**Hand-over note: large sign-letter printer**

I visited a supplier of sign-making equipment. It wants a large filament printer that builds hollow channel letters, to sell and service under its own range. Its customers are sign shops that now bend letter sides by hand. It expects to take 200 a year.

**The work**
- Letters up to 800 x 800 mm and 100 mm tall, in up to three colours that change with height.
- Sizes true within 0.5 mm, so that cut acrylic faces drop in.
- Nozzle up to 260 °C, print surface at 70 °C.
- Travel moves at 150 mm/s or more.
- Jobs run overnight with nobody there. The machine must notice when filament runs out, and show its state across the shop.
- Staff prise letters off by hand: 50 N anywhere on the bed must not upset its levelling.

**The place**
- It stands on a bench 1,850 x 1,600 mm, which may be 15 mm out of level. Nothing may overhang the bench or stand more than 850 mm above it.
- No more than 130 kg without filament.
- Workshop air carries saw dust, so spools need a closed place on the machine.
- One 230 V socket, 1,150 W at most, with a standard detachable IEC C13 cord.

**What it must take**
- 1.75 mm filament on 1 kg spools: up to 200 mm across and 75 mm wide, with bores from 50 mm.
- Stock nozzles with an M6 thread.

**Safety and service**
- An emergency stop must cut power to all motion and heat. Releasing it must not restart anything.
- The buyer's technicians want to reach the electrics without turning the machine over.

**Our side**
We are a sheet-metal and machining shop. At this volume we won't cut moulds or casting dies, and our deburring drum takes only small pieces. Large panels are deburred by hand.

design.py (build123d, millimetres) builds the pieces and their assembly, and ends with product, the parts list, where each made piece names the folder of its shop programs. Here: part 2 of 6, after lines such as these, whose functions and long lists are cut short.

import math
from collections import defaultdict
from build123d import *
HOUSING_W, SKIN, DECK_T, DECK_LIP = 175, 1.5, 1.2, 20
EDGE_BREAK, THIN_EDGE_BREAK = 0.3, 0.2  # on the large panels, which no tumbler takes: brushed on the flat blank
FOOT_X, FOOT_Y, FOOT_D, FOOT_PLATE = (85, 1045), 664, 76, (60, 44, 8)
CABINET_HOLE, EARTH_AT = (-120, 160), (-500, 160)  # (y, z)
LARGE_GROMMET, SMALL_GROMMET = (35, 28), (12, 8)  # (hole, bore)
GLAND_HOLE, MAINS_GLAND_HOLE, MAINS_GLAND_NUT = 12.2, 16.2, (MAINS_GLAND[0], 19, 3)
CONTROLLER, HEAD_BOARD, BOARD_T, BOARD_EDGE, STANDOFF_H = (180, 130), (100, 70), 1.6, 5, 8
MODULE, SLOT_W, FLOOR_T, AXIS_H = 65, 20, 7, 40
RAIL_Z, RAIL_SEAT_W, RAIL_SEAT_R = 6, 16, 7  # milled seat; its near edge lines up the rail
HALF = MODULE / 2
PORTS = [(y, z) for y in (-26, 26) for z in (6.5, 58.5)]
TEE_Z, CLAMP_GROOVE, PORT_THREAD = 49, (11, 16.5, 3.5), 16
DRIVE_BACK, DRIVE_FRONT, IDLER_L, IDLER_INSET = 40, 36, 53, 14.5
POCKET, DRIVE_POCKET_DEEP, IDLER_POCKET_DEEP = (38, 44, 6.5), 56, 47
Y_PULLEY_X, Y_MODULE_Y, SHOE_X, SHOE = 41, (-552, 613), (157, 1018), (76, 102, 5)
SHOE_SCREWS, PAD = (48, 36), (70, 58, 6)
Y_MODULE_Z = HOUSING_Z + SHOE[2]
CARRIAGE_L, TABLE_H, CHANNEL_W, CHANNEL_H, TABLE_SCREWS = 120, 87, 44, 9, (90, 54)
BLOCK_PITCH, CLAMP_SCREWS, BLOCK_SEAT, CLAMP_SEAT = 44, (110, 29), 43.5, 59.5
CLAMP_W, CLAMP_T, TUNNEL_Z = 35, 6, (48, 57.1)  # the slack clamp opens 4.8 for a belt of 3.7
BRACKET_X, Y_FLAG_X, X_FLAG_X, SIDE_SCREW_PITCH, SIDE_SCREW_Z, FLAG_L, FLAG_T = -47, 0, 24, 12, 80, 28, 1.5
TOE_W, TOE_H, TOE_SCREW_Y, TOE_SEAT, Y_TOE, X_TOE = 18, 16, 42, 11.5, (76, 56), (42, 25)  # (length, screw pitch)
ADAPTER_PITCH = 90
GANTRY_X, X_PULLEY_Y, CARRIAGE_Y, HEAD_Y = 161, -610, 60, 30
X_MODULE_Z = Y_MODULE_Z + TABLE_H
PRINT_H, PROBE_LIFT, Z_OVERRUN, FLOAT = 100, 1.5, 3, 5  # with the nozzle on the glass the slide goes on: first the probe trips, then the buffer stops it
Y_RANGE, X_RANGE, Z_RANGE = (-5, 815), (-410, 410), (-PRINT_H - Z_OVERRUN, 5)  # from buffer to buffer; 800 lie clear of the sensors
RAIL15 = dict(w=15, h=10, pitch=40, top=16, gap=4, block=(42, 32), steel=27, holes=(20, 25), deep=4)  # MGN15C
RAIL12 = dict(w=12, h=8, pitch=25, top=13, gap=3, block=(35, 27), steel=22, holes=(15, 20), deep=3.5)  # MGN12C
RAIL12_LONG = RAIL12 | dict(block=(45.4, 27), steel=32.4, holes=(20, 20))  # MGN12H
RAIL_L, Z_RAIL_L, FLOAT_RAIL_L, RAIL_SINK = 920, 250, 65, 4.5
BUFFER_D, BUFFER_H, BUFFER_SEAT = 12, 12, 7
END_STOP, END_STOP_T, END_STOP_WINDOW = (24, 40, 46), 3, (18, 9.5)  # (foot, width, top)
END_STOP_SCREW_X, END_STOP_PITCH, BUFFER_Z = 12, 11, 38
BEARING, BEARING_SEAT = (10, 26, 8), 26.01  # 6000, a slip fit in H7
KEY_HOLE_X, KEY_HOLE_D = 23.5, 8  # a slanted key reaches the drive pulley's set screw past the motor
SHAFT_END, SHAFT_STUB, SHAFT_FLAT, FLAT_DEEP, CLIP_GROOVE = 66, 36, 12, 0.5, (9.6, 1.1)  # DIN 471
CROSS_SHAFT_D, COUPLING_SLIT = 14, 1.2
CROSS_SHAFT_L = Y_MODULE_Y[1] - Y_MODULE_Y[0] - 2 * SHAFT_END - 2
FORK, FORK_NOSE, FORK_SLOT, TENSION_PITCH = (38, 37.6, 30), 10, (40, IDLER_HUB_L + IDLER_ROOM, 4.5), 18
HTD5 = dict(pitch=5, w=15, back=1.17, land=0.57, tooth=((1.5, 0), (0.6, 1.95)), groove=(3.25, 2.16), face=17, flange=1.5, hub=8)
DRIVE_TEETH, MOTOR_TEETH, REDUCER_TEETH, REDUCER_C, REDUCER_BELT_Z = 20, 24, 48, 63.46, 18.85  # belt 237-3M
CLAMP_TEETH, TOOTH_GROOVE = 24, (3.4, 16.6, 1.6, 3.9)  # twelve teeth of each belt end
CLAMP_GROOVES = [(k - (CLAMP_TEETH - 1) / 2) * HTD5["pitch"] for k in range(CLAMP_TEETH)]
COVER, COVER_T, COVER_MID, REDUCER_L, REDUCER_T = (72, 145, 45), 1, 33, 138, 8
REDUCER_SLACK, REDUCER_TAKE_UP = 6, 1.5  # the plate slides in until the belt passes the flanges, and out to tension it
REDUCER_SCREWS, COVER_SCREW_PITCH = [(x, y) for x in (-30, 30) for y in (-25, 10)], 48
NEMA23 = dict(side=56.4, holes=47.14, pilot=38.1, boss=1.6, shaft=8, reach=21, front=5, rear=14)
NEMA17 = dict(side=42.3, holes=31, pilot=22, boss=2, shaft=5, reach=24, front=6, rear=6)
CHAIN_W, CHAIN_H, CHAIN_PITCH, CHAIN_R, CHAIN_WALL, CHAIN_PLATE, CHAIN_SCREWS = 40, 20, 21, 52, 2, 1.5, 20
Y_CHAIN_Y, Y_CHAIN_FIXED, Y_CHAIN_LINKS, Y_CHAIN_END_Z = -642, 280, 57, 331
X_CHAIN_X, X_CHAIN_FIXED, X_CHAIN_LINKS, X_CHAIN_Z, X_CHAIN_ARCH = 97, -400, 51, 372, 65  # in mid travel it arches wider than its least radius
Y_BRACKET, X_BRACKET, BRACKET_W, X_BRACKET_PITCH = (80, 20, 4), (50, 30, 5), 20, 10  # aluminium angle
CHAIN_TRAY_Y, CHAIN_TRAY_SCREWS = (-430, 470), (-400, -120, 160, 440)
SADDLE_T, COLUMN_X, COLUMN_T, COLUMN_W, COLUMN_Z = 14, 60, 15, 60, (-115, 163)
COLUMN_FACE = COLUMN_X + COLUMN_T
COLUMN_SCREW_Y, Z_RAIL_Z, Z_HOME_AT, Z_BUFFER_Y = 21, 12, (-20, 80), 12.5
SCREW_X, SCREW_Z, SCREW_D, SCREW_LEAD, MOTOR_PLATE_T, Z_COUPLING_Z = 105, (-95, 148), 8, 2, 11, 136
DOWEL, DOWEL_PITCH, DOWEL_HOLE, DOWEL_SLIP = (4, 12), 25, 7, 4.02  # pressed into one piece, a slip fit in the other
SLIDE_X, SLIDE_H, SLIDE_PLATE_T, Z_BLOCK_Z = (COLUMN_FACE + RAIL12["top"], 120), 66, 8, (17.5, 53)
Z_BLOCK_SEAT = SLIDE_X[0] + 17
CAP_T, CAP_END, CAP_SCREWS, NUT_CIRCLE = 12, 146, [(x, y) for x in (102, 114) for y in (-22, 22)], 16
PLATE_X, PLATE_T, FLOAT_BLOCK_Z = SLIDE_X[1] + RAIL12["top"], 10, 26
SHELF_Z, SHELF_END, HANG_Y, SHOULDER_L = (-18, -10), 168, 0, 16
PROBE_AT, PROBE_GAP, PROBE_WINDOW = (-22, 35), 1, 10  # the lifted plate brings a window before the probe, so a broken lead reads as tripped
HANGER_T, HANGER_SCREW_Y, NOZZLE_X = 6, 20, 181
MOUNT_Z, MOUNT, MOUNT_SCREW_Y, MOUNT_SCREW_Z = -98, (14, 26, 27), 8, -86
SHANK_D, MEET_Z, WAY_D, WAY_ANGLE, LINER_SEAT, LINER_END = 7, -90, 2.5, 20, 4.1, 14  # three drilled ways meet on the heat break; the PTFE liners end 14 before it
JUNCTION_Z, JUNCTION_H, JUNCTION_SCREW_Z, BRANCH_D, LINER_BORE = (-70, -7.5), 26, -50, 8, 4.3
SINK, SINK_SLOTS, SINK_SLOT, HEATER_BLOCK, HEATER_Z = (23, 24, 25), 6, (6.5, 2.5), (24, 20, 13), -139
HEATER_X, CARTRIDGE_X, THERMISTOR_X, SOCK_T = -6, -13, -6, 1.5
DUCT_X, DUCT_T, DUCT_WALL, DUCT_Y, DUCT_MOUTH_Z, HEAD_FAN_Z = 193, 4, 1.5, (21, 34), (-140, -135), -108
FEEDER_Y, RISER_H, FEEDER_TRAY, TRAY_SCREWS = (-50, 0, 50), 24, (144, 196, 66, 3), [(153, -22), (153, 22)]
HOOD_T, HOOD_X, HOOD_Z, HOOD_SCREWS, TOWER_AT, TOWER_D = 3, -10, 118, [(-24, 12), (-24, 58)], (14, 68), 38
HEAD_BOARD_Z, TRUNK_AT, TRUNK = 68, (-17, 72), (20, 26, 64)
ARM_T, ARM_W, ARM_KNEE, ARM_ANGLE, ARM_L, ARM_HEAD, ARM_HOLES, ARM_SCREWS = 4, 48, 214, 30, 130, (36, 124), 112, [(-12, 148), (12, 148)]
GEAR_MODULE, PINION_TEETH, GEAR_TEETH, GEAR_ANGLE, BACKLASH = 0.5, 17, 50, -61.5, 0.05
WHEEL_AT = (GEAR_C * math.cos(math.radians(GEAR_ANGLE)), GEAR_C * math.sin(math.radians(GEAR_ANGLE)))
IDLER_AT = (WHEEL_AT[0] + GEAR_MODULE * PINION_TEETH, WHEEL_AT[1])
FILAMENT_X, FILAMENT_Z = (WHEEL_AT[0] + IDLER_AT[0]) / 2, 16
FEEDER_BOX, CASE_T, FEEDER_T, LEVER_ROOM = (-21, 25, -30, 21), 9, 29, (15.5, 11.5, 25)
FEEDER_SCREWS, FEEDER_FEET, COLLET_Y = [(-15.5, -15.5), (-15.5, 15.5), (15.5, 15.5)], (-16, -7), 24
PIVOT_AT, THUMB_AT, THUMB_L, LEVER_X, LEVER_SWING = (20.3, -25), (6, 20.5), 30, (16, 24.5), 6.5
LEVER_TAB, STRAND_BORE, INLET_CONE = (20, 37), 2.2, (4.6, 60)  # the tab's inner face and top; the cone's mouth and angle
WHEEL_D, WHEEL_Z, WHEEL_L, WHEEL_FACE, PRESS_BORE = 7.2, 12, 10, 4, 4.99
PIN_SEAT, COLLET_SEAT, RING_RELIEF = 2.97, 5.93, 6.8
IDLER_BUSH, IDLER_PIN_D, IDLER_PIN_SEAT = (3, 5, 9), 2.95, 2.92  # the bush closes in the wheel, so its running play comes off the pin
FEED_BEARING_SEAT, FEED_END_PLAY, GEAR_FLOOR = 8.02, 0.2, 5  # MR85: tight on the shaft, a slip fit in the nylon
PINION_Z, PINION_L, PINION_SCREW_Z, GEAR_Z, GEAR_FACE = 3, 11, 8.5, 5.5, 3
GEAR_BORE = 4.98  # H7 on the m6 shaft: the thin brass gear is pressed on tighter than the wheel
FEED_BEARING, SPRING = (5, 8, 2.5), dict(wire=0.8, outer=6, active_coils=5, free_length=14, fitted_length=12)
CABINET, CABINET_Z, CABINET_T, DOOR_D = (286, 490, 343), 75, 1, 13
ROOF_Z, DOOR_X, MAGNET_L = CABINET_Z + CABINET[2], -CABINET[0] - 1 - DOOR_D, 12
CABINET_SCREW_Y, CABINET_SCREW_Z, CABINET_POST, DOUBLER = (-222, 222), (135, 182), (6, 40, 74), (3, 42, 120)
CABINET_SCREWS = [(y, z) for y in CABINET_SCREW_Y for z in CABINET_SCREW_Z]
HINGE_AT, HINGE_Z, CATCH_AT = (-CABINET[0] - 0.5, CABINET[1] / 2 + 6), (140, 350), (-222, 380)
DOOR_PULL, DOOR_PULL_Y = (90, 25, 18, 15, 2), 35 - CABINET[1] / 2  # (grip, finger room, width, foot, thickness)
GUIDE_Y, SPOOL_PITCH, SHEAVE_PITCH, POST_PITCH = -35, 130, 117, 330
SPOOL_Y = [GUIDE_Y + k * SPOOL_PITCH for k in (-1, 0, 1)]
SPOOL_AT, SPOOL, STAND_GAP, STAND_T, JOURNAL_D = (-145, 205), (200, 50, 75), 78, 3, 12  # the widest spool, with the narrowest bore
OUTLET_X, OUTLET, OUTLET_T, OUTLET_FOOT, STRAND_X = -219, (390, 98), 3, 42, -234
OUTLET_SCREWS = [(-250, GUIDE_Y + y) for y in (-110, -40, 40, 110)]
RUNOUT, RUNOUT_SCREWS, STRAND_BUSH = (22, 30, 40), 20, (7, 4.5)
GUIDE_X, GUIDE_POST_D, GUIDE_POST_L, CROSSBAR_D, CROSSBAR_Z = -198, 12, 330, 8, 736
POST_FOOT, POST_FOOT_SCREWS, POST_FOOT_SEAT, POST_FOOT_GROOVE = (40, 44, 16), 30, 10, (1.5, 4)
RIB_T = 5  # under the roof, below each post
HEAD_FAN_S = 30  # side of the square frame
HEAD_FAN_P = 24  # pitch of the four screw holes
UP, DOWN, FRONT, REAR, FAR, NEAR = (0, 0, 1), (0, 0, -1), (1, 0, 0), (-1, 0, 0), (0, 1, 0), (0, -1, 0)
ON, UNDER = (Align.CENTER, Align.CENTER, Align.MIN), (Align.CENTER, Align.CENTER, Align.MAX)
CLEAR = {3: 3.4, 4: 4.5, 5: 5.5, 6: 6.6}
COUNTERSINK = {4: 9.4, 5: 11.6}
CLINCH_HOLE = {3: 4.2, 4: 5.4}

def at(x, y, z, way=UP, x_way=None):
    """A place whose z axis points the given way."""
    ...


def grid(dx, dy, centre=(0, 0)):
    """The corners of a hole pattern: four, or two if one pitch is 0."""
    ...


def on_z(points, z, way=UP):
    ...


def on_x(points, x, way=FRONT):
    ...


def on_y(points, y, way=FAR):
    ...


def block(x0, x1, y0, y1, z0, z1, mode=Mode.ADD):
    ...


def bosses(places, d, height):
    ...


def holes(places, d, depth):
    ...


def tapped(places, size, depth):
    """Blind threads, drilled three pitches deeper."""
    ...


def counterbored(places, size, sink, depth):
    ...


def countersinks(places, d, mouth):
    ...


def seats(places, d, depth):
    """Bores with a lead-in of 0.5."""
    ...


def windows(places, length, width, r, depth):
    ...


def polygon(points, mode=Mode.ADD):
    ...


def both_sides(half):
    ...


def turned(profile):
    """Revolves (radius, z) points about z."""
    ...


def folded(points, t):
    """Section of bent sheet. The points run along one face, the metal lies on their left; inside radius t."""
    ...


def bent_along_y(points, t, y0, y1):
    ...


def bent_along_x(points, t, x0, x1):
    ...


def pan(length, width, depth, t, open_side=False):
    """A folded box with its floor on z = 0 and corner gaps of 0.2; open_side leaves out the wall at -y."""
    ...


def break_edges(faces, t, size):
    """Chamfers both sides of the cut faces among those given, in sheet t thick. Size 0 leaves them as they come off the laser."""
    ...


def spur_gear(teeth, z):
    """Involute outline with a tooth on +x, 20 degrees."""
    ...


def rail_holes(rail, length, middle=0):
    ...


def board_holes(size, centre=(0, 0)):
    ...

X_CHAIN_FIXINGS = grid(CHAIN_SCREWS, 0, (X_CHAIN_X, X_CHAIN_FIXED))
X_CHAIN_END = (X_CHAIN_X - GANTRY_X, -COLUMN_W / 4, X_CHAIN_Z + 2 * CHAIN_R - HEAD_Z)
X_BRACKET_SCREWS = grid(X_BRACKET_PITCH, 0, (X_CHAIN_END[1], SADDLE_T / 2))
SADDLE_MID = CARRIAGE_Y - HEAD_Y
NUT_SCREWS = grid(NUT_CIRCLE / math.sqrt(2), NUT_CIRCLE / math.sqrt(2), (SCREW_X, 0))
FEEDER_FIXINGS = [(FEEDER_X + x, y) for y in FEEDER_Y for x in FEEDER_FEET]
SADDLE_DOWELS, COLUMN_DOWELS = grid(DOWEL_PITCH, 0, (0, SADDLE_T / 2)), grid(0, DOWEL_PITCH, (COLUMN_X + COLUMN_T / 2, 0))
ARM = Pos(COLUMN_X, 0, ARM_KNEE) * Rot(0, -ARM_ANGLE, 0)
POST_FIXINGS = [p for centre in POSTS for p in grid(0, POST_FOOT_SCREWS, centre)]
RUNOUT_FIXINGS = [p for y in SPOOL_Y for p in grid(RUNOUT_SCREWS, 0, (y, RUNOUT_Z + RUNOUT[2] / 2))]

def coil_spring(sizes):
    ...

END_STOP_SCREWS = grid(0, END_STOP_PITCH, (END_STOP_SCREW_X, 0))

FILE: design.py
def make_end_stop():
    """It holds a buffer square to the carriage's end; the belt's lower run passes its window."""
    foot, width, top = END_STOP
    belt_z = AXIS_H - DRIVE_TEETH * HTD5["pitch"] / math.tau + HTD5["land"]
    with BuildPart() as stop:
        bent_along_y([(-END_STOP_T, top), (-END_STOP_T, FLOOR_T), (foot - END_STOP_T, FLOOR_T)], END_STOP_T, -width / 2, width / 2)
        windows([at(0, 0, belt_z, FRONT)], *END_STOP_WINDOW, 1, END_STOP_T)
        holes([at(0, 0, BUFFER_Z, FRONT)], 3, END_STOP_T)
        holes(on_z(END_STOP_SCREWS, FLOOR_T, DOWN), 4, END_STOP_T)
    return stop.part


def carriage_section():
    foot, floor, cheek = RAIL_Z + RAIL15["top"], TABLE_H - CHANNEL_H, CLAMP_W / 2 + 3
    with BuildSketch() as section:
        polygon(both_sides([(8.5, 29), (8.5, foot), (18, foot), (18, 44), (cheek, 46), (cheek, 61), (8.5, 61), (8.5, MODULE + 1), (HALF, MODULE + 1), (HALF, TABLE_H), (CHANNEL_W / 2, TABLE_H), (CHANNEL_W / 2, floor)]))
        polygon(both_sides([(CLAMP_W / 2 + 0.4, z) for z in TUNNEL_Z]), Mode.SUBTRACT)  # tunnel for the belt and its clamp
    return section.sketch


BLOCK_SCREWS = [p for centre in grid(BLOCK_PITCH, 0) for p in grid(*RAIL15["holes"], centre)]


def make_carriage():
    floor = TABLE_H - CHANNEL_H
    bracket, y_flag, x_flag = [grid(SIDE_SCREW_PITCH, 0, (x, SIDE_SCREW_Z)) for x in (BRACKET_X, Y_FLAG_X, X_FLAG_X)]
    with BuildPart() as carriage:
        extrude(Plane.YZ * carriage_section(), amount=CARRIAGE_L / 2, both=True)
        counterbored(on_z(BLOCK_SCREWS, floor), 3, floor - BLOCK_SEAT, floor)
        counterbored(on_z(grid(*CLAMP_SCREWS), floor), 3, floor - CLAMP_SEAT, floor - 55)
        tapped(on_z(grid(*TABLE_SCREWS), TABLE_H), 4, 12)
        tapped(on_z(grid(ADAPTER_PITCH, 0), floor), 5, 10)
        tapped(on_y(bracket + y_flag, -HALF, NEAR) + on_y(x_flag, HALF), 3, 6)
    return carriage.part


def make_belt_clamp():
    pitch = HTD5["pitch"]
    with BuildPart() as clamp:
        Box(CLAMP_TEETH * pitch, CLAMP_W, CLAMP_T, align=UNDER)
        Box(CLAMP_TEETH * pitch, HTD5["face"], HTD5["back"] + HTD5["land"], align=UNDER, mode=Mode.SUBTRACT)
        windows([at(x, 0, 0) for x in CLAMP_GROOVES], *TOOTH_GROOVE)
        holes(on_z(grid(*CLAMP_SCREWS), 0), 3, CLAMP_T)
    return clamp.part


def end_block(x0, x1):
    with BuildSketch(Plane.YZ.offset(x0)) as outline:
        with Locations((0, HALF)):
            RectangleRounded(MODULE, MODULE, 2)
    extrude(outline.sketch, amount=x1 - x0)


def make_drive_block():
    sides = [at(0, HALF, AXIS_H, FAR), at(0, -HALF, AXIS_H, NEAR)]
    with BuildPart() as housing:
        end_block(-DRIVE_BACK, DRIVE_FRONT)
        windows([at(DRIVE_FRONT, 0, AXIS_H, FRONT)], *POCKET, DRIVE_POCKET_DEEP)
        counterbored(on_x(PORTS, -DRIVE_BACK, REAR), 5, 6, DRIVE_BACK + DRIVE_FRONT)
        holes(sides, 22, HALF)
        seats(sides, BEARING_SEAT, BEARING[2])
        holes([at(KEY_HOLE_X, -hub_screw_z(HTD5), MODULE)], KEY_HOLE_D, MODULE - AXIS_H)
        tapped(on_y([(x, AXIS_H + y) for x, y in REDUCER_SCREWS], -HALF, NEAR), 4, 9)
    return housing.part


def make_idler_block():
    with BuildPart() as housing:
        end_block(0, IDLER_L)
        windows([at(0, 0, AXIS_H, REAR)], *POCKET, IDLER_POCKET_DEEP)
        counterbored(on_x(PORTS, IDLER_L), 5, 6, IDLER_L)
        holes(on_x(grid(0, TENSION_PITCH, (0, AXIS_H)), IDLER_L), CLEAR[4], IDLER_L)
    return housing.part


def make_idler_fork():
    back = FORK[0] - FORK_NOSE
    with BuildPart() as fork:
        block(-FORK_NOSE, back, -FORK[1] / 2, FORK[1] / 2, -FORK[2] / 2, FORK[2] / 2)
        windows([at(0, 0, FORK[2] / 2)], *FORK_SLOT, FORK[2])
        seats([at(0, FORK[1] / 2, 0, FAR)], BEARING[0], FORK[1])  # H7
        holes(on_x(grid(0, TENSION_PITCH), back), 4, 9)
    return fork.part


SHAFT_FLATS = [(-18, -10), (SHAFT_END - SHAFT_FLAT, SHAFT_END)]


def pulley_shaft(start):
    r, (groove_d, groove_w) = BEARING[0] / 2, CLIP_GROOVE
    groove = lambda z: [(r, z), (groove_d / 2, z), (groove_d / 2, z + groove_w), (r, z + groove_w)]
    with BuildPart() as shaft:
        turned([(0, start), (r - 0.5, start), (r, start + 0.5), *groove(-HALF - groove_w), *groove(HALF), (r, SHAFT_END - 0.5), (r - 0.5, SHAFT_END), (0, SHAFT_END)])
        for z0, z1 in SHAFT_FLATS:
            block(r - FLAT_DEEP, r, -r, r, z0, z1, Mode.SUBTRACT)
    return shaft.part


def make_pulley_shaft():
    return pulley_shaft(-SHAFT_STUB)


def make_through_shaft():
    return pulley_shaft(-SHAFT_END)


def make_cross_shaft():
    """Round ends in clamp couplings: one is slackened to square the gantry."""
    with BuildPart() as shaft:
        Cylinder(CROSS_SHAFT_D / 2, CROSS_SHAFT_L)
    return shaft.part


def make_reducer_plate():
    top, shift = COVER_MID + COVER[1] / 2 - COVER_T, (REDUCER_SLACK - REDUCER_TAKE_UP) / 2
    with BuildPart() as plate:
        with BuildSketch():
            with Locations((0, top)):
                RectangleRounded(COVER[0] - 2 * COVER_T - 0.6, REDUCER_L, 2, align=(Align.CENTER, Align.MAX))
        extrude(amount=REDUCER_T)
        holes([at(0, shift, REDUCER_T)], 25, REDUCER_T)
        seats([at(0, REDUCER_C, 0, DOWN)], NEMA23["pilot"] + 0.1, REDUCER_T)  # NEMA 23
        holes(on_z(grid(NEMA23["holes"], NEMA23["holes"], (0, REDUCER_C)), REDUCER_T), 5, REDUCER_T)
        windows([at(x, y + shift, REDUCER_T) for x, y in REDUCER_SCREWS], CLEAR[4], CLEAR[4] + REDUCER_SLACK + REDUCER_TAKE_UP, CLEAR[4] / 2, REDUCER_T)
        tapped(on_y(grid(COVER_SCREW_PITCH, 0, (0, REDUCER_T / 2)), top), 3, 7)
    return plate.part


def make_reducer_cover():
    with BuildPart() as cover:
        pan(*COVER, COVER_T)
        holes(on_y(grid(COVER_SCREW_PITCH, 0, (0, COVER[2] - REDUCER_T / 2)), COVER[1] / 2), CLEAR[3], COVER_T)
    return cover.part


def make_module_shoe():
    with BuildPart() as shoe:
        with BuildSketch():
            RectangleRounded(*SHOE[:2], 2)
        extrude(amount=SHOE[2])
        holes(on_z(grid(*SHOE_SCREWS), SHOE[2]), CLEAR[5], SHOE[2])
        countersinks(on_z(grid(*SHOE_SCREWS), SHOE[2]), CLEAR[5], COUNTERSINK[5])
        holes(on_z(grid(Y_TOE[1], 2 * TOE_SCREW_Y), SHOE[2]), 5, SHOE[2])
    return shoe.part


TOE_SECTION = [(HALF + y, z) for y, z in ((0.2, 0.6), (TOE_W - 4, 0.6), (TOE_W - 4, 0), (TOE_W, 0), (TOE_W, TOE_H - 1), (TOE_W - 1, TOE_H), (-2.5, TOE_H), (-3, TOE_H - 0.5), (-3, CLAMP_GROOVE[0]), (0.2, CLAMP_GROOVE[0]))]


def toe_clamp(length, pitch):
    """It stands on its heel, so that the screws draw the toe down into the profile's groove."""
    with BuildPart() as clamp:
        with BuildSketch(Plane.YZ):
            polygon(TOE_SECTION)
        extrude(amount=length / 2, both=True)
        counterbored(on_z(grid(pitch, 0, (0, TOE_SCREW_Y)), TOE_H), 5, TOE_H - TOE_SEAT, TOE_H)
    return clamp.part


def make_y_toe_clamp():
    return toe_clamp(*Y_TOE)


def make_x_toe_clamp():
    return toe_clamp(*X_TOE)


def make_gantry_adapter():
    with BuildPart() as adapter:
        Box(CARRIAGE_L, CHANNEL_W - 0.4, CHANNEL_H, align=UNDER)
        counterbored(on_z(grid(ADAPTER_PITCH, 0), 0), 5, 5.5, CHANNEL_H)
        holes(on_z(grid(2 * TOE_SCREW_Y, X_TOE[1]), 0), 5, CHANNEL_H)
        holes(on_z(grid(*CLAMP_SCREWS), 0), CLEAR[3], CHANNEL_H)  # a key reaches the belt clamp with the bridge on
    return adapter.part


def make_sensor_flag():
    with BuildPart() as flag:
        bent_along_x([(HALF, TABLE_H - 1), (HALF, MODULE + 1), (HALF + 10, MODULE + 1)], FLAG_T, -FLAG_L / 2, FLAG_L / 2)
        holes(on_y(grid(SIDE_SCREW_PITCH, 0, (0, SIDE_SCREW_Z)), HALF + FLAG_T), CLEAR[3], FLAG_T)
    return flag.part


def angle_stock(long, short, wall):
    block(-BRACKET_W / 2, BRACKET_W / 2, 0, long, 0, wall)
    block(-BRACKET_W / 2, BRACKET_W / 2, 0, wall, 0, short)


def make_y_chain_bracket():
    with BuildPart() as bracket:
        angle_stock(*Y_BRACKET)
        holes(on_y(grid(SIDE_SCREW_PITCH, 0, (0, Y_MODULE_Z + SIDE_SCREW_Z - Y_CHAIN_END_Z - CHAIN_H / 2)), 0, NEAR), CLEAR[3], Y_BRACKET[2])
        holes(on_z(grid(0, CHAIN_SCREWS, (0, Y_MODULE_Y[0] - HALF - Y_CHAIN_Y)), 0, DOWN), CLEAR[4], Y_BRACKET[2])
    return bracket.part


def make_chain_tray(edge_break=EDGE_BREAK):
    wall, floor = GANTRY_X - HALF, X_CHAIN_Z - SKIN
    with BuildPart() as tray:
        bent_along_y([(X_CHAIN_X - CHAIN_W / 2, floor), (wall, floor), (wall, X_MODULE_Z + TEE_Z + 6)], SKIN, *CHAIN_TRAY_Y)
        break_edges(tray.faces(), SKIN, edge_break)
        holes(on_x([(y, X_MODULE_Z + TEE_Z) for y in CHAIN_TRAY_SCREWS], wall), CLEAR[3], SKIN)
        holes(on_z(X_CHAIN_FIXINGS, X_CHAIN_Z), CLINCH_HOLE[4], SKIN)
    return tray.part


# ---------------------------------------------------------------- Z slide and head

def make_saddle():
    with BuildPart() as saddle:
        block(-HALF, COLUMN_X, SADDLE_MID - CARRIAGE_L / 2, SADDLE_MID + CARRIAGE_L / 2, 0, SADDLE_T)
        counterbored(on_z(grid(*TABLE_SCREWS[::-1], (0, SADDLE_MID)), SADDLE_T), 4, 4.5, SADDLE_T)
        holes(on_z(grid(*CLAMP_SCREWS[::-1], (0, SADDLE_MID)), SADDLE_T), CLEAR[3], SADDLE_T)  # a key reaches the belt clamp
        tapped(on_z(HOOD_SCREWS, SADDLE_T), 4, 8)
        tapped(on_x(grid(2 * COLUMN_SCREW_Y, 0, (0, SADDLE_T / 2)), COLUMN_X), 6, 14)
        tapped(on_x(X_BRACKET_SCREWS, -HALF, REAR), 4, 8)
        holes(on_x(SADDLE_DOWELS, COLUMN_X), DOWEL[0], DOWEL_HOLE)
    return saddle.part


Z_BUFFERS = [(Z_BUFFER_Y, z + travel + side * (RAIL12["block"][0] + BUFFER_D) / 2) for z, travel, side in zip(Z_BLOCK_Z, Z_RANGE, (-1, 1))]


def make_z_column():
    with BuildPart() as column:
        block(COLUMN_X, COLUMN_FACE, -COLUMN_W / 2, COLUMN_W / 2, *COLUMN_Z)
        holes(on_x([(0, z) for z in rail_holes(RAIL12, Z_RAIL_L, Z_RAIL_Z)] + Z_BUFFERS, COLUMN_FACE), 3, COLUMN_T)
        holes(on_x(ARM_SCREWS, COLUMN_FACE), 4, COLUMN_T)
        holes(on_x([Z_HOME_AT], COLUMN_FACE), 8, COLUMN_T)  # M8 x 1 sensor
        counterbored(on_x(grid(2 * COLUMN_SCREW_Y, 0, (0, SADDLE_T / 2)), COLUMN_FACE), 6, 7, COLUMN_T)
        tapped(on_z(grid(0, 2 * COLUMN_SCREW_Y, (COLUMN_X + COLUMN_T / 2, 0)), COLUMN_Z[1]), 5, 9)
        holes(on_x(SADDLE_DOWELS, COLUMN_FACE), DOWEL_SLIP, COLUMN_T)
        holes(on_z(COLUMN_DOWELS, COLUMN_Z[1]), DOWEL[0], DOWEL_HOLE)
    return column.part


def make_z_motor_plate():
    top = COLUMN_Z[1] + MOTOR_PLATE_T
    with BuildPart() as plate:
        block(COLUMN_X, SCREW_X + 22, -COLUMN_W / 2, COLUMN_W / 2, COLUMN_Z[1], top)
        seats([at(SCREW_X, 0, top)], NEMA17["pilot"] + 0.1, MOTOR_PLATE_T)  # NEMA 17
        counterbored(on_z(grid(NEMA17["holes"], NEMA17["holes"], (SCREW_X, 0)), COLUMN_Z[1], DOWN), 3, 4.5, MOTOR_PLATE_T)
        counterbored(on_z(grid(0, 2 * COLUMN_SCREW_Y, (COLUMN_X + COLUMN_T / 2, 0)), top), 5, 6.5, MOTOR_PLATE_T)
        holes(on_z(COLUMN_DOWELS, top), DOWEL_SLIP, MOTOR_PLATE_T)
    return plate.part


Z_BLOCK_SCREWS = [p for z in Z_BLOCK_Z for p in grid(*RAIL12["holes"][::-1], (0, z))]
FLOAT_BLOCK_SCREWS = grid(*RAIL12_LONG["holes"][::-1], (0, FLOAT_BLOCK_Z))


def make_slide_plate():
    face = SLIDE_X[0] + SLIDE_PLATE_T
    with BuildPart() as plate:
        block(SLIDE_X[0], face, -COLUMN_W / 2, COLUMN_W / 2, 0, SLIDE_H)
        holes(on_x(Z_BLOCK_SCREWS, face), CLEAR[3], SLIDE_PLATE_T)
        holes(on_x([PROBE_AT], face), 9, SLIDE_PLATE_T)
    return plate.part


def make_nut_block():
    thick = SLIDE_X[1] - SLIDE_X[0] - SLIDE_PLATE_T
    with BuildPart() as slide:
        block(SLIDE_X[1] - thick, SLIDE_X[1], -COLUMN_W / 2, COLUMN_W / 2, 0, SLIDE_H)
        holes([at(SCREW_X, 0, SLIDE_H)], 9.5, SLIDE_H)
        holes(on_x([PROBE_AT], SLIDE_X[1]), 8, thick)  # M8 x 1 sensor
        counterbored(on_x(Z_BLOCK_SCREWS, SLIDE_X[1]), 3, SLIDE_X[1] - Z_BLOCK_SEAT, thick)
        tapped(on_x([(0, z) for z in rail_holes(RAIL12, FLOAT_RAIL_L, FLOAT_RAIL_L / 2)], SLIDE_X[1]), 3, 6)
        tapped(on_z(CAP_SCREWS, SLIDE_H), 4, 10)
    return slide.part


def make_slide_cap():
    top, x = SLIDE_H + CAP_T, PLATE_X + PLATE_T / 2
    with BuildPart() as cap:
        block(SLIDE_X[0], CAP_END, -COLUMN_W / 2, COLUMN_W / 2, SLIDE_H, top)
        seats([at(SCREW_X, 0, top)], 10.4, CAP_T)
        holes(on_z(NUT_SCREWS, top), 3, CAP_T)
        counterbored(on_z(CAP_SCREWS, top), 4, 4.5, CAP_T)
        holes([at(x, HANG_Y, top)], 5.5, CAP_T)
        holes([at(x, HANG_Y, top)], 10, CAP_T + FLOAT - SHOULDER_L)
    return cap.part


HANGER_SCREWS = grid(2 * HANGER_SCREW_Y, 0, (0, sum(SHELF_Z) / 2))
MOUNT_FIXINGS, JUNCTION_FIXINGS = [grid(2 * MOUNT_SCREW_Y, 0, (0, z)) for z in (MOUNT_SCREW_Z, JUNCTION_SCREW_Z)]


def make_head_plate():
    face, top = PLATE_X + PLATE_T, SLIDE_H - FLOAT
    with BuildPart() as plate:
        block(PLATE_X, face, -COLUMN_W / 2, COLUMN_W / 2, SHELF_Z[0], top)
        block(PLATE_X, SHELF_END, -COLUMN_W / 2, COLUMN_W / 2, *SHELF_Z)
        counterbored(on_x(FLOAT_BLOCK_SCREWS, face), 3, 5, PLATE_T)
        holes([at(face, PROBE_AT[0], PROBE_AT[1] - PROBE_LIFT - PROBE_WINDOW / 2, FRONT)], PROBE_WINDOW, PLATE_T)
        tapped([at(PLATE_X + PLATE_T / 2, HANG_Y, top)], 4, 10)
        tapped(on_x(HANGER_SCREWS, SHELF_END), 4, 7)
        holes(on_z(TRAY_SCREWS + FEEDER_FIXINGS[2:4], SHELF_Z[0], DOWN), CLEAR[3], SHELF_Z[1] - SHELF_Z[0])
    return plate.part


def make_hanger():
    with BuildPart() as hanger:
        with BuildSketch(Plane.YZ.offset(SHELF_END)) as outline:
            polygon(both_sides([(14, MOUNT_Z + 0.2), (14, -72), (COLUMN_W / 2, SHELF_Z[0] - 2), (COLUMN_W / 2, SHELF_Z[1])]))
            fillet(outline.vertices(), 2)
        extrude(amount=HANGER_T)
        holes(on_x(HANGER_SCREWS, SHELF_END + HANGER_T), CLEAR[4], HANGER_T)
        holes(on_x(MOUNT_FIXINGS + JUNCTION_FIXINGS, SHELF_END + HANGER_T), CLEAR[3], HANGER_T)
    return hanger.part


def on_way(side, distance):
    """A place on a drilled filament way, its z axis pointing upstream."""
    return Pos(NOZZLE_X, 0, MEET_Z) * Rot(-side * WAY_ANGLE, 0, 0) * Pos(0, 0, distance)


def make_hot_end_mount():
    """Two strands wait in their liners while the third prints. It sits above the fan-cooled heat sink, at about 50 C."""
    mouths = [on_way(side, MOUNT[2]) for side in (-1, 0, 1)]
    with BuildPart() as mount:
        with Locations((NOZZLE_X, 0, MOUNT_Z)):
            Box(*MOUNT, align=ON)
        holes([at(NOZZLE_X, 0, MOUNT_Z, DOWN)], SHANK_D, MEET_Z - MOUNT_Z)  # H7; the heat break butts on its floor
        holes([at(NOZZLE_X, -MOUNT[1] / 2, (MOUNT_Z + MEET_Z) / 2, NEAR)], 4, MOUNT[1] / 2)
        holes(mouths, WAY_D, MOUNT[2] + 1)
        holes(mouths, LINER_SEAT, MOUNT[2] - LINER_END)
        with Locations(*[on_way(side, LINER_END) for side in (-1, 0, 1)]):
            Cone(WAY_D / 2, LINER_SEAT / 2, 0.3, align=UNDER, mode=Mode.SUBTRACT)  # the drill's point
        holes(on_x(MOUNT_FIXINGS, NOZZLE_X + MOUNT[0] / 2), 3, MOUNT[0])
    return mount.part


def s_bend():
    """Two equal arcs lead from a slanted way up to an outer feeder: their radius, the lean where they meet, and the lower one's centre."""
    sin, cos = math.sin(math.radians(WAY_ANGLE)), math.cos(math.radians(WAY_ANGLE))
    start = (JUNCTION_Z[0] - MEET_Z) * sin / cos
    across, rise = FEEDER_Y[2] - start, JUNCTION_Z[1] - JUNCTION_Z[0]
    a, b = 2 - 2 * cos, across * (1 + cos) - rise * sin
    r = (math.sqrt(b * b + a * (across ** 2 + rise ** 2)) - b) / a
    return r, math.degrees(math.asin((rise / r + sin) / 2)), (start + r * cos, JUNCTION_Z[0] - r * sin)


BRANCH_R, BRANCH_ANGLE, BRANCH_CENTRE = s_bend()  # radius 45: no tighter than a spool's core


def on_branch(side, angle):
    """A place on the lower bend of an outer liner, its z axis pointing upstream."""
    return Pos(NOZZLE_X, side * BRANCH_CENTRE[0], BRANCH_CENTRE[1]) * Rot(-side * angle, 0, 0) * Pos(0, -side * BRANCH_R, 0)


def branch(side, d, start, mode):
    """An S of two arcs, from the angle start up to an outer feeder."""
    y, top = side * FEEDER_Y[2], JUNCTION_Z[1]
    for place, centre, arc in ((on_branch(side, start), (side * BRANCH_CENTRE[0], BRANCH_CENTRE[1]), BRANCH_ANGLE - start), (Pos(NOZZLE_X, y, top), (y - side * BRANCH_R, top), BRANCH_ANGLE)):
        with BuildSketch(place) as section:
            Circle(d / 2)
        revolve(section.sketch.faces(), Axis((NOZZLE_X, *centre), (-side, 0, 0)), arc, mode=mode)


def make_junction():
    """It leads the three liners into the hot end mount without a kink; no strand touches it."""
    foot, top = JUNCTION_Z
    with BuildPart() as junction:
        with Locations((NOZZLE_X, 0, foot)):
            Box(*MOUNT[:2], JUNCTION_H, align=ON)
            Cylinder(BRANCH_D / 2, top - foot, align=ON)
        for d, start, mode in ((BRANCH_D, WAY_ANGLE + 3, Mode.ADD), (LINER_BORE, WAY_ANGLE - 3, Mode.SUBTRACT)):
            for side in (-1, 1):
                branch(side, d, start, mode)
        holes([at(NOZZLE_X, 0, top)], LINER_BORE, top - foot)
        holes(on_x(JUNCTION_FIXINGS, NOZZLE_X - MOUNT[0] / 2, REAR), 4, 7)  # M3 inserts
    return junction.part


SINK_SLOT_Z = [-(k + 1) * (SINK[2] + SINK_SLOT[1]) / (SINK_SLOTS + 1) + SINK_SLOT[1] / 2 for k in range(SINK_SLOTS)]


def make_heat_sink():
    with BuildPart() as sink:
        Box(*SINK, align=UNDER)
        with Locations(*[(0, side * (SINK[1] - SINK_SLOT[0]) / 2, z) for side in (-1, 1) for z in SINK_SLOT_Z]):
            Box(SINK[0], *SINK_SLOT, mode=Mode.SUBTRACT)
        holes([at(0, 0, 0)], SHANK_D, SINK[2])  # H7
        holes([at(-SINK[0] / 2, 0, -SINK[2] / 2, REAR)], 4, SINK[0] / 2)
    return sink.part


def make_heater_block():
    _, width, height = HEATER_BLOCK
    with BuildPart() as heater:
        with Locations((HEATER_X, 0, 0)):
            Box(*HEATER_BLOCK, align=ON)
        holes([at(0, 0, height)], 6, height)  # M6 x 1 nozzle and heat break
        holes([at(CARTRIDGE_X, width / 2, 8, FAR)], 6.1, width)
        holes([at(THERMISTOR_X, width / 2, 8, FAR)], 3.1, width)
        holes(on_z([(CARTRIDGE_X, 0), (THERMISTOR_X, 5)], 0, DOWN), 3, 8)
    return heater.part


HEAD_FANS = [at(DUCT_X + DUCT_T, 0, HEAD_FAN_Z, FRONT, NEAR), at(NOZZLE_X, DUCT_Y[1], HEAD_FAN_Z, FAR)]
HEAD_FAN_SCREWS = on_z(grid(HEAD_FAN_P, 0, (0, -HEAD_FAN_P / 2)), 0)

def make_fan_duct():
    """Carries the heat sink's fan above the heater block, and leads the second fan's air down to the nozzle, 9.5 clear of the block's sock."""
    face, half, (near, far), (sill, lintel) = DUCT_X + DUCT_T, HEAD_FAN_S / 2 + 1, DUCT_Y, DUCT_MOUTH_Z
    with BuildPart() as duct:
        block(DUCT_X, face, -half, far, HEAD_FAN_Z - half, HEAD_FAN_Z + half)
        block(NOZZLE_X + MOUNT[0] / 2, face, -MOUNT[1] / 2, MOUNT[1] / 2, HEAD_FAN_Z + half - 1, MOUNT_SCREW_Z + 5)
        with BuildSketch(Plane.YZ.offset(NOZZLE_X)):
            polygon([(near, HEAD_FAN_Z + half), (near, sill - DUCT_WALL), (far, sill + 3), (far, HEAD_FAN_Z + half)])
        extrude(amount=half, both=True)
        with BuildSketch(Plane.YZ.offset(NOZZLE_X)):
            polygon([(near + DUCT_WALL, HEAD_FAN_Z + 9), (near + DUCT_WALL, lintel), (near, lintel), (near, sill), (far - DUCT_T, sill + 3), (far - DUCT_T, HEAD_FAN_Z + 9)])
        extrude(amount=half - DUCT_WALL, both=True, mode=Mode.SUBTRACT)
        holes(HEAD_FANS, 26, DUCT_T)
        holes([fan * screw for fan in HEAD_FANS for screw in HEAD_FAN_SCREWS], 2.3, 2 * DUCT_T)
        counterbored(on_x(MOUNT_FIXINGS, face), 3, DUCT_T, face - NOZZLE_X)
    return duct.part


def make_feeder_tray():
    x0, x1, half, t = FEEDER_TRAY
    with BuildPart() as tray:
        with BuildSketch():
            with Locations(((x0 + x1) / 2, 0)):
                RectangleRounded(x1 - x0, 2 * half, 3)
        extrude(amount=t)
        holes(on_z(FEEDER_FIXINGS, t), CLEAR[3], t)
        holes(on_z([(NOZZLE_X, y) for y in FEEDER_Y], t), BRANCH_D + 1, t)
        holes(on_z(TRAY_SCREWS, t), 3, t)
    return tray.part


def make_feeder_riser():
    with BuildPart() as riser:
        block(FEEDER_BOX[0], FEEDER_BOX[1] - 6, -10, 10, 0, RISER_H)
        fillet(riser.edges().filter_by(Axis.Z), 3)
        holes(on_z([(x, 0) for x in FEEDER_FEET], RISER_H), 3.6, RISER_H)
        windows([at(FILAMENT_X - 5, 0, RISER_H)], 18, 14, 3, RISER_H)
    return riser.part


def feeder_blank(z0, z1):
    x0, x1, y0, y1 = FEEDER_BOX
    with BuildSketch(Plane.XY.offset(z0)) as outline:
        with Locations(((x0 + x1) / 2, (y0 + y1) / 2)):
            Rectangle(x1 - x0, y1 - y0)
        chamfer(outline.vertices(), 2)
    extrude(outline.sketch, amount=z1 - z0)


def make_feeder_case():
    with BuildPart() as case:
        feeder_blank(0, CASE_T)
        holes([at(0, 0, 0, DOWN)], NEMA17["pilot"] + 0.3, 2.2)
        holes([at(0, 0, CASE_T)], 11, CASE_T)
        holes([at(*WHEEL_AT, CASE_T)], 27.5, CASE_T - GEAR_FLOOR)
        holes([at(*WHEEL_AT, GEAR_FLOOR)], FEED_BEARING_SEAT, FEED_BEARING[2] + FEED_END_PLAY)
        holes([at(*WHEEL_AT, GEAR_FLOOR)], RING_RELIEF, GEAR_FLOOR)
        holes(on_z(FEEDER_SCREWS, CASE_T), CLEAR[3], CASE_T)
        holes([at(*PIVOT_AT, CASE_T)], PIN_SEAT, CASE_T)
    return case.part


def make_feeder_body():
    (x, y, z), (mouth, angle) = LEVER_ROOM, INLET_CONE
    top, bottom = at(FILAMENT_X, COLLET_Y, FILAMENT_Z, FAR), at(FILAMENT_X, FEEDER_BOX[2], FILAMENT_Z, NEAR)
    with BuildPart() as body:
        feeder_blank(CASE_T, FEEDER_T)
        bosses([top * Pos(0, 0, -4)], 11, 4)
        block(x, FEEDER_BOX[1], FEEDER_BOX[2], y, CASE_T, z, Mode.SUBTRACT)
        block(LEVER_TAB[0] - 0.5, FEEDER_BOX[1], y, FEEDER_BOX[3], CASE_T, z, Mode.SUBTRACT)
        holes([at(0, 0, CASE_T, DOWN)], 12, PINION_Z + PINION_L + 1 - CASE_T)
        holes(on_z([WHEEL_AT, IDLER_AT], CASE_T, DOWN), 11, z - CASE_T)
        windows([at(-6, 1, CASE_T, DOWN)], 22, 18, 3, z - CASE_T)
        holes([at(*WHEEL_AT, z, DOWN)], FEED_BEARING_SEAT, FEED_BEARING[2])
        holes([at(*WHEEL_AT, FEEDER_T)], RING_RELIEF, 4)
        counterbored(on_z(FEEDER_SCREWS, FEEDER_T), 3, 2.5, FEEDER_T)
        holes([at(*PIVOT_AT, FEEDER_T)], PIN_SEAT, 4)
        holes([top], STRAND_BORE, COLLET_Y - FEEDER_BOX[2])
        with Locations(top * Pos(0, 0, -5)):
            Cone(STRAND_BORE / 2, mouth / 2, (mouth - STRAND_BORE) / 2 / math.tan(math.radians(angle / 2)), align=UNDER, mode=Mode.SUBTRACT)
        holes([top], COLLET_SEAT, 5)
        holes([bottom], 4.1, 7)
        holes([at(x, *THUMB_AT, FRONT)], CLEAR[3], x)
        holes([at(x, *THUMB_AT, FRONT), *on_y([(k, FILAMENT_Z) for k in FEEDER_FEET], FEEDER_BOX[2], NEAR)], 4, 7)  # M3 inserts
    return body.part


def make_feeder_lever():
    z0, z1 = CASE_T + 0.3, LEVER_ROOM[2] - 0.3
    with BuildPart() as lever:
        block(*LEVER_X, FEEDER_BOX[2] + 0.5, LEVER_ROOM[1] - 1, z0, z1)
        block(LEVER_TAB[0], LEVER_X[1], 0, LEVER_TAB[1], z0, z1)  # for the thumb
        fillet(lever.edges().filter_by(Axis.X).group_by(Axis.Y)[-1], 4)
        block(LEVER_ROOM[0], LEVER_X[0], -4, 1, z0, z1)  # keeps the wheels apart when no filament is in
        bosses([at(*IDLER_AT, z0)], 7, z1 - z0)
        holes([at(*IDLER_AT, WHEEL_Z + WHEEL_L + 0.3)], 10.6, WHEEL_L + 0.6)
        holes([at(*IDLER_AT, z1)], IDLER_PIN_SEAT, z1)
        holes([at(*PIVOT_AT, z1)], 3.3, z1)
        windows([at(LEVER_X[1], *THUMB_AT, FRONT)], 4.6, 3.6, 1.8, 10)
    return lever.part


PINION_SCREW_ANGLE = 180  # in the middle of a gap between teeth
PINION_SCREW = Rot(0, 0, PINION_SCREW_ANGLE) * at(0, 0, PINION_SCREW_Z, FRONT)  # above the mesh, facing the flat of the motor's shaft


def make_pinion():
    with BuildPart() as pinion:
        extrude(spur_gear(PINION_TEETH, 0), amount=PINION_L)
        holes([at(0, 0, PINION_L)], NEMA17["shaft"], PINION_L)  # H7
        holes([PINION_SCREW * Pos(0, 0, PINION_L)], 3, PINION_L)
    return pinion.part


def make_feed_gear():
    with BuildPart() as gear:
        extrude(spur_gear(GEAR_TEETH, 0), amount=GEAR_FACE)
        holes([at(0, 0, GEAR_FACE)], GEAR_BORE, GEAR_FACE)
    return gear.part


def make_feed_wheel():
    """The plain part is knurled to grip the filament."""
    with BuildPart() as wheel:
        Cylinder(WHEEL_D / 2, WHEEL_L - WHEEL_FACE, align=ON)
        extrude(spur_gear(PINION_TEETH, WHEEL_L - WHEEL_FACE), amount=WHEEL_FACE)
        holes([at(0, 0, WHEEL_L)], PRESS_BORE, WHEEL_L)
    return wheel.part


def make_feeder_spring():
    return coil_spring(SPRING)


def make_hood():
    y0, y1 = SADDLE_MID - CARRIAGE_L / 2, SADDLE_MID + CARRIAGE_L / 2
    with BuildPart() as hood:
        bent_along_y([(COLUMN_X - 1, HOOD_Z), (HOOD_X, HOOD_Z), (HOOD_X, SADDLE_T + HOOD_T), (-HALF + 1, SADDLE_T + HOOD_T)], HOOD_T, y0, y1)
        holes(on_z(HOOD_SCREWS, SADDLE_T + HOOD_T), CLEAR[4], HOOD_T)
        holes([at(*TOWER_AT, HOOD_Z)], 12.5, HOOD_T)
        holes(on_x(board_holes(HEAD_BOARD, (SADDLE_MID + 6, HEAD_BOARD_Z)), HOOD_X, REAR), CLINCH_HOLE[3], HOOD_T)
        holes(on_x(grid(0, 50, (TRUNK_AT[0] - 5, TRUNK_AT[1])), HOOD_X, REAR), CLEAR[3], HOOD_T)
        windows([at(HOOD_X, TRUNK_AT[0] - 3, TRUNK_AT[1], REAR)], 12, 30, 4, HOOD_T)
    return hood.part


def make_x_chain_bracket():
    with BuildPart() as bracket:
        angle_stock(*X_BRACKET)
        holes(on_y(grid(X_BRACKET_PITCH, 0, (0, X_CHAIN_END[2] - SADDLE_T / 2)), 0, NEAR), CLEAR[4], X_BRACKET[2])
        holes(on_z(grid(0, CHAIN_SCREWS, (0, -HALF - X_CHAIN_END[0])), 0, DOWN), 4, X_BRACKET[2])
    return bracket.part


def make_guide_arm():
    tip = (ARM * Pos(ARM_L - ARM_HEAD[0] / 2, 0, 0)).position
    with BuildPart() as arm:
        bent_along_y([(COLUMN_X, ARM_SCREWS[0][1] - 14), (COLUMN_X, ARM_KNEE), (tip.X, tip.Z)], ARM_T, -ARM_W / 2, ARM_W / 2)
        with BuildSketch(ARM * Pos(ARM_L - ARM_HEAD[0] / 2, 0, 0)):
            RectangleRounded(*ARM_HEAD, 5)
        extrude(amount=ARM_T)
        holes([ARM * Pos(ARM_HOLES, y, ARM_T) for y in FEEDER_Y], 6, ARM_T)
        holes(on_x(ARM_SCREWS, COLUMN_X), CLEAR[4], ARM_T)
    return arm.part


# ---------------------------------------------------------------- filament cabinet and guide frame

def make_cabinet_shell(edge_break=EDGE_BREAK):
    depth, width, height = CABINET
    with BuildPart() as shell:
        extrude(Plane.XY.offset(CABINET_Z) * folded([(-depth, -width / 2), (0, -width / 2), (0, width / 2), (-depth, width / 2)], CABINET_T), amount=height, dir=UP)
        break_edges(shell.faces(), CABINET_T, edge_break)
        holes(on_x(CABINET_SCREWS, 0), 7, CABINET_T)
        holes(on_x([CABINET_HOLE], 0), SMALL_GROMMET[0] + 8, CABINET_T)
    return shell.part


def make_cabinet_doubler():
    """It spreads the screws' pull over the back wall, out to the corner."""
    with BuildPart() as doubler:
        with Locations((0, 0, sum(CABINET_SCREW_Z) / 2)):
            Box(*DOUBLER, align=(Align.MAX, Align.CENTER, Align.CENTER))
        holes(on_x([(0, z) for z in CABINET_SCREW_Z], 0), 7, DOUBLER[0])
    return doubler.part


def cabinet_panel():
    """Roof or floor: the outer face on z = 0, a lip along the door opening."""
    half = CABINET[1] / 2 - CABINET_T
    bent_along_y([(-2 * CABINET_T, 0), (-CABINET[0], 0), (-CABINET[0], -15)], CABINET_T, -half, half)
    block(-2 * CABINET_T, -CABINET_T, CABINET_T - half, half - CABINET_T, -CABINET_T, 0)


def make_cabinet_floor():
    with BuildPart() as floor:
        cabinet_panel()
    return floor.part


ROOF_HOLE = (GUIDE_X + 32, -168)


def make_cabinet_roof():
    with BuildPart() as roof:
        cabinet_panel()
        holes(on_z([(STRAND_X, y) for y in SPOOL_Y] + [ROOF_HOLE], 0), SMALL_GROMMET[0], CABINET_T)
        holes(on_z(OUTLET_SCREWS, 0), CLINCH_HOLE[4], CABINET_T)
        holes(on_z(POST_FIXINGS, 0), 6.5, CABINET_T)
    return roof.part


def make_roof_rib():
    with BuildPart() as rib:
        block(2 * CABINET_T - CABINET[0], -CABINET_T, -POST_FOOT[1] / 2, POST_FOOT[1] / 2, -RIB_T, 0)
        holes(on_z(grid(0, POST_FOOT_SCREWS, (GUIDE_X, 0)), 0), 5, RIB_T)
    return rib.part


def make_cabinet_door(edge_break=EDGE_BREAK):
    with BuildPart() as door:
        pan(CABINET[1], CABINET[2], DOOR_D, CABINET_T)
        rim = door.faces().filter_by_position(Axis.Z, 3 * CABINET_T, DOOR_D + 1)
        break_edges(rim, CABINET_T, edge_break)
    return door.part


def make_door_pull():
    """A bow on the door's face, which leaves the sheet behind it whole against dust."""
    grip, room, width, foot, t = DOOR_PULL
    with BuildPart() as pull:
        bent_along_x(both_sides([(-grip / 2 - foot, 0), (-grip / 2, 0), (-grip / 2, room)]), t, -width / 2, width / 2)
    return pull.part


def make_catch_bracket():
    x, y = DOOR_X + CABINET_T + MAGNET_L, CABINET_T - CABINET[1] / 2
    with BuildPart() as bracket:
        extrude(Plane.XY.offset(CATCH_AT[1] - 12) * folded([(x, y + 34), (x, y), (x + 40, y)], SKIN), amount=24, dir=UP)
    return bracket.part


def make_spool_stand():
    seat = SPOOL_AT[1] - CABINET_Z - CABINET_T
    with BuildPart() as stand:
        bent_along_x([(0, seat + 16), (0, 0), (20, 0)], STAND_T, -22, 22)
        windows([at(0, STAND_T, seat + 20 - JOURNAL_D / 2, FAR)], JOURNAL_D + 0.4, 40, JOURNAL_D / 2 + 0.2, STAND_T)
    return stand.part


SPINDLE_PROFILE = [(JOURNAL_D / 2 - 0.5, STAND_GAP / 2 + 7), (JOURNAL_D / 2, STAND_GAP / 2 + 6.5), (JOURNAL_D / 2, STAND_GAP / 2 - 0.5), (SPOOL[1] / 2 - 1.25, STAND_GAP / 2 - 0.5), (SPOOL[1] / 2 - 0.25, STAND_GAP / 2 - 1.5)]


def make_spindle():
    half = [(0, SPINDLE_PROFILE[0][1]), *SPINDLE_PROFILE]
    with BuildPart() as spindle:
        turned(half + [(r, -z) for r, z in half[::-1]])
    return spindle.part


def make_outlet_plate(edge_break=EDGE_BREAK):
    with BuildPart() as plate:
        bent_along_y([(OUTLET_X - OUTLET_FOOT, ROOF_Z), (OUTLET_X, ROOF_Z), (OUTLET_X, ROOF_Z + OUTLET[1])], OUTLET_T, GUIDE_Y - OUTLET[0] / 2, GUIDE_Y + OUTLET[0] / 2)
        fillet(plate.edges().filter_by(Axis.X).group_by(Axis.Z)[-1], 10)
        break_edges(plate.faces(), OUTLET_T, edge_break)
        holes(on_z(OUTLET_SCREWS, ROOF_Z + OUTLET_T), CLEAR[4], OUTLET_T)
        holes(on_z([(STRAND_X, y) for y in SPOOL_Y], ROOF_Z + OUTLET_T), STRAND_BUSH[0], OUTLET_T)
        holes(on_x(RUNOUT_FIXINGS, OUTLET_X), 3, OUTLET_T)
        holes([at(OUTLET_X, GUIDE_Y - 40, ROOF_Z + 18, FRONT)], GLAND_HOLE, OUTLET_T)
    return plate.part


def make_post_foot():
    length, width, height = POST_FOOT
    with BuildPart() as foot:
        with BuildSketch():
            RectangleRounded(length, width, 4)
        extrude(amount=height)
        seats([at(0, 0, height)], GUIDE_POST_D + 0.1, height)
        counterbored(on_z(grid(0, POST_FOOT_SCREWS), height), 5, height - POST_FOOT_SEAT, height)
        holes([at(length / 2, 0, height / 2, FRONT)], 6, length / 2)
        with Locations(*on_z(grid(0, width - POST_FOOT_GROOVE[0]), height / 2)):
            Box(length, *POST_FOOT_GROOVE, mode=Mode.SUBTRACT)
    return foot.part


def make_guide_post():
    with BuildPart() as post:
        Cylinder(GUIDE_POST_D / 2, GUIDE_POST_L, align=ON)
        holes([at(0, GUIDE_POST_D / 2, CROSSBAR_Z - ROOF_Z, FAR)], CROSSBAR_D + 0.1, GUIDE_POST_D)
        holes([at(0, 0, GUIDE_POST_L)], 5, ROOF_Z + GUIDE_POST_L - CROSSBAR_Z)
    return post.part


CROSSBAR_L = POST_PITCH + 20


def make_crossbar():
    with BuildPart() as bar:
        Cylinder(CROSSBAR_D / 2, CROSSBAR_L)
    return bar.part


# ---------------------------------------------------------------- standard parts

def hex_socket(z, across, depth):
    with BuildSketch(Plane.XY.offset(z)) as socket:
        RegularPolygon(across / 2, 6, major_radius=False)
    extrude(socket.sketch, amount=-depth, mode=Mode.SUBTRACT)


def shank(d, length):
    return [(0, -length), (0.38 * d, -length), (d / 2, 0.12 * d - length)]


def make_cap_screw(d, length):
    head, key = {3: (5.5, 2.5), 4: (7, 3), 5: (8.5, 4), 6: (10, 5)}[d]
    with BuildPart() as screw:
        turned([*shank(d, length), (d / 2, 0), (head / 2, 0), (head / 2, 0.9 * d), (0.45 * head, d), (0, d)])
        hex_socket(d, key, 0.55 * d)
    return screw.part


def make_button_screw(d, length):
    head, key = {3: (5.7, 2), 4: (7.6, 2.5), 6: (10.5, 4)}[d]
    with BuildPart() as screw:
        with BuildSketch(Plane.XZ):
            with BuildLine():
                Polyline((0.24 * head, 0.55 * d), (0, 0.55 * d), *shank(d, length), (d / 2, 0), (head / 2, 0), (head / 2, 0.08 * d))
                RadiusArc((head / 2, 0.08 * d), (0.24 * head, 0.55 * d), -0.55 * head)
            make_face()
        revolve(axis=Axis.Z)
        hex_socket(0.55 * d, key, 0.35 * d)
    return screw.part


def make_countersunk_screw(d, length):
    with BuildPart() as screw:
        turned([*shank(d, length), (d / 2, -0.62 * d), (1.12 * d, 0), (0, 0)])
        hex_socket(0, {4: 2.5, 5: 3}[d], 0.4 * d)
    return screw.part


def make_set_screw(d, length):
    with BuildPart() as screw:
        turned([*shank(d, length), (d / 2, 0), (0, 0)])
        hex_socket(0, d / 2, 0.39 * min(length, 1.5 * d))
    return screw.part


def make_tapping_screw(d, length):
    with BuildPart() as screw:
        turned([(0, -length), (0.1 * d, -length), (d / 2, 0.8 * d - length), (d / 2, 0), (0.95 * d, 0), (0.95 * d, 0.48 * d), (0.62 * d, 0.83 * d), (0, 0.83 * d)])
        for a, b in ((0.45, 0.1), (0.1, 0.45)):
            block(-a * d, a * d, -b * d, b * d, 0.4 * d, d, Mode.SUBTRACT)
    return screw.part


def make_shoulder_screw():
    with BuildPart() as screw:
        turned([*shank(4, SHOULDER_L + 8), (2, -SHOULDER_L), (2.5, -SHOULDER_L), (2.5, 0), (4.5, 0), (4.5, 4), (0, 4)])
        hex_socket(4, 3, 2.5)
    return screw.part


def make_thumbscrew():
    with BuildPart() as screw:
        turned([*shank(3, THUMB_L), (1.5, 0), (6, 0), (6, 5), (0, 5)])
        with PolarLocations(6.4, 10):
            Cylinder(1, 10, mode=Mode.SUBTRACT)
    return screw.part


def make_nut(d, across, height, sides=6):
    with BuildPart() as nut:
        with BuildSketch():
            RegularPolygon(across / 2, sides, major_radius=False, rotation=45 * (sides == 4))
            Circle(d / 2, mode=Mode.SUBTRACT)
        extrude(amount=height)
    return nut.part


def make_clinch_nut(d, body, height):
    with BuildPart() as nut:
        turned([(d / 2, -0.9), (CLINCH_HOLE[d] / 2, -0.9), (CLINCH_HOLE[d] / 2, 0), (body / 2, 0), (body / 2, height), (d / 2, height)])
    return nut.part


def make_ring(bore, outside, height):
    with BuildPart() as ring:
        Cylinder(outside / 2, height, align=ON)
        if bore:
            holes([at(0, 0, height)], bore, height)
    return ring.part


def make_dowel(d, length):
    with BuildPart() as pin:
        Cylinder(d / 2, length, align=ON)
        chamfer(pin.edges().filter_by(GeomType.CIRCLE), 0.3)
    return pin.part


def make_knurled_pin():
    with BuildPart() as pin:
        add(make_dowel(3, 24))
        with Locations((0, 0, 22.1)), PolarLocations(1.5, 12, 15):
            Box(0.25, 0.25, 3, rotation=(0, 0, 45), mode=Mode.SUBTRACT)  # the crests between bite 0.1 into the nylon; left flush
    return pin.part


def make_grommet(hole, bore, panel=SKIN, lip=1.2):
    r = hole / 2
    with BuildPart() as grommet:
        turned([(bore / 2, 2), (r + 1.5, 2), (r + 2.5, 0), (r, 0), (r, -panel), (r + lip, -panel), (r, -panel - 2), (bore / 2, -panel - 2)])
    return grommet.part


def make_buffer():
    with BuildPart() as buffer:
        Cylinder(BUFFER_D / 2, BUFFER_H, align=ON)
        counterbored([at(0, 0, BUFFER_H)], 3, BUFFER_H - BUFFER_SEAT, BUFFER_H)
    return buffer.part


def make_foot():
    r = FOOT_D / 2
    with BuildPart() as foot:
        turned([(0, 5), (r, 5), (r, 11), (r - 2, 13), (13, 24), (6, 24), (6, 103), (5, 104), (0, 104)])
        with BuildSketch(Plane.XY.offset(24)):
            RegularPolygon(9.5, 6, major_radius=False)
        extrude(amount=12)
    return foot.part


# ---------------------------------------------------------------- bought drive parts

def rail_section(rail, play):
    w, h = rail["w"] / 2 + play, rail["h"]
    with BuildSketch(Plane.YZ) as section:
        polygon(both_sides([(w, 0), (w, 0.45 * h), (w - 1, 0.58 * h), (w - 1, 0.68 * h), (w, 0.8 * h), (w, h + play)]))
    return section.sketch


def make_rail(rail, length):
    with BuildPart() as bar:
        extrude(rail_section(rail, 0), amount=length / 2, both=True)
        counterbored([at(x, 0, rail["h"]) for x in rail_holes(rail, length)], 3, RAIL_SINK, rail["h"])
    return bar.part


def make_guide_block(rail):
    (length, width), steel = rail["block"], rail["steel"]
    with BuildPart() as runner:
        block(-steel / 2, steel / 2, -width / 2, width / 2, rail["gap"], rail["top"])
        block(-length / 2, length / 2, 0.4 - width / 2, width / 2 - 0.4, rail["gap"], rail["top"] - 0.5)
        extrude(rail_section(rail, 0.05), amount=length / 2, both=True, mode=Mode.SUBTRACT)
        holes(on_z(grid(*rail["holes"]), rail["top"]), 3, rail["deep"])
    return runner.part


def belt_point(belt, teeth, centres, s, h):
    """The point s along the pitch line, clockwise from the top of the first pulley, and h outside it."""
    r1, r2 = [n * belt["pitch"] / math.tau for n in teeth]
    a = math.asin((r1 - r2) / centres)
    run, wrap = centres * math.cos(a), r2 * (math.pi - 2 * a)
    if s < run:
        return (r1 + h) * math.sin(a) + s * math.cos(a), (r1 + h) * math.cos(a) - s * math.sin(a)
    if s < run + wrap:
        t = math.pi / 2 - a - (s - run) / r2
        return centres + (r2 + h) * math.cos(t), (r2 + h) * math.sin(t)
    s -= run + wrap
    if s < run:
        return centres + (r2 + h) * math.sin(a) - s * math.cos(a), -(r2 + h) * math.cos(a) - s * math.sin(a)
    t = a - math.pi / 2 - (s - run) / r1
    return (r1 + h) * math.cos(t), (r1 + h) * math.sin(t)
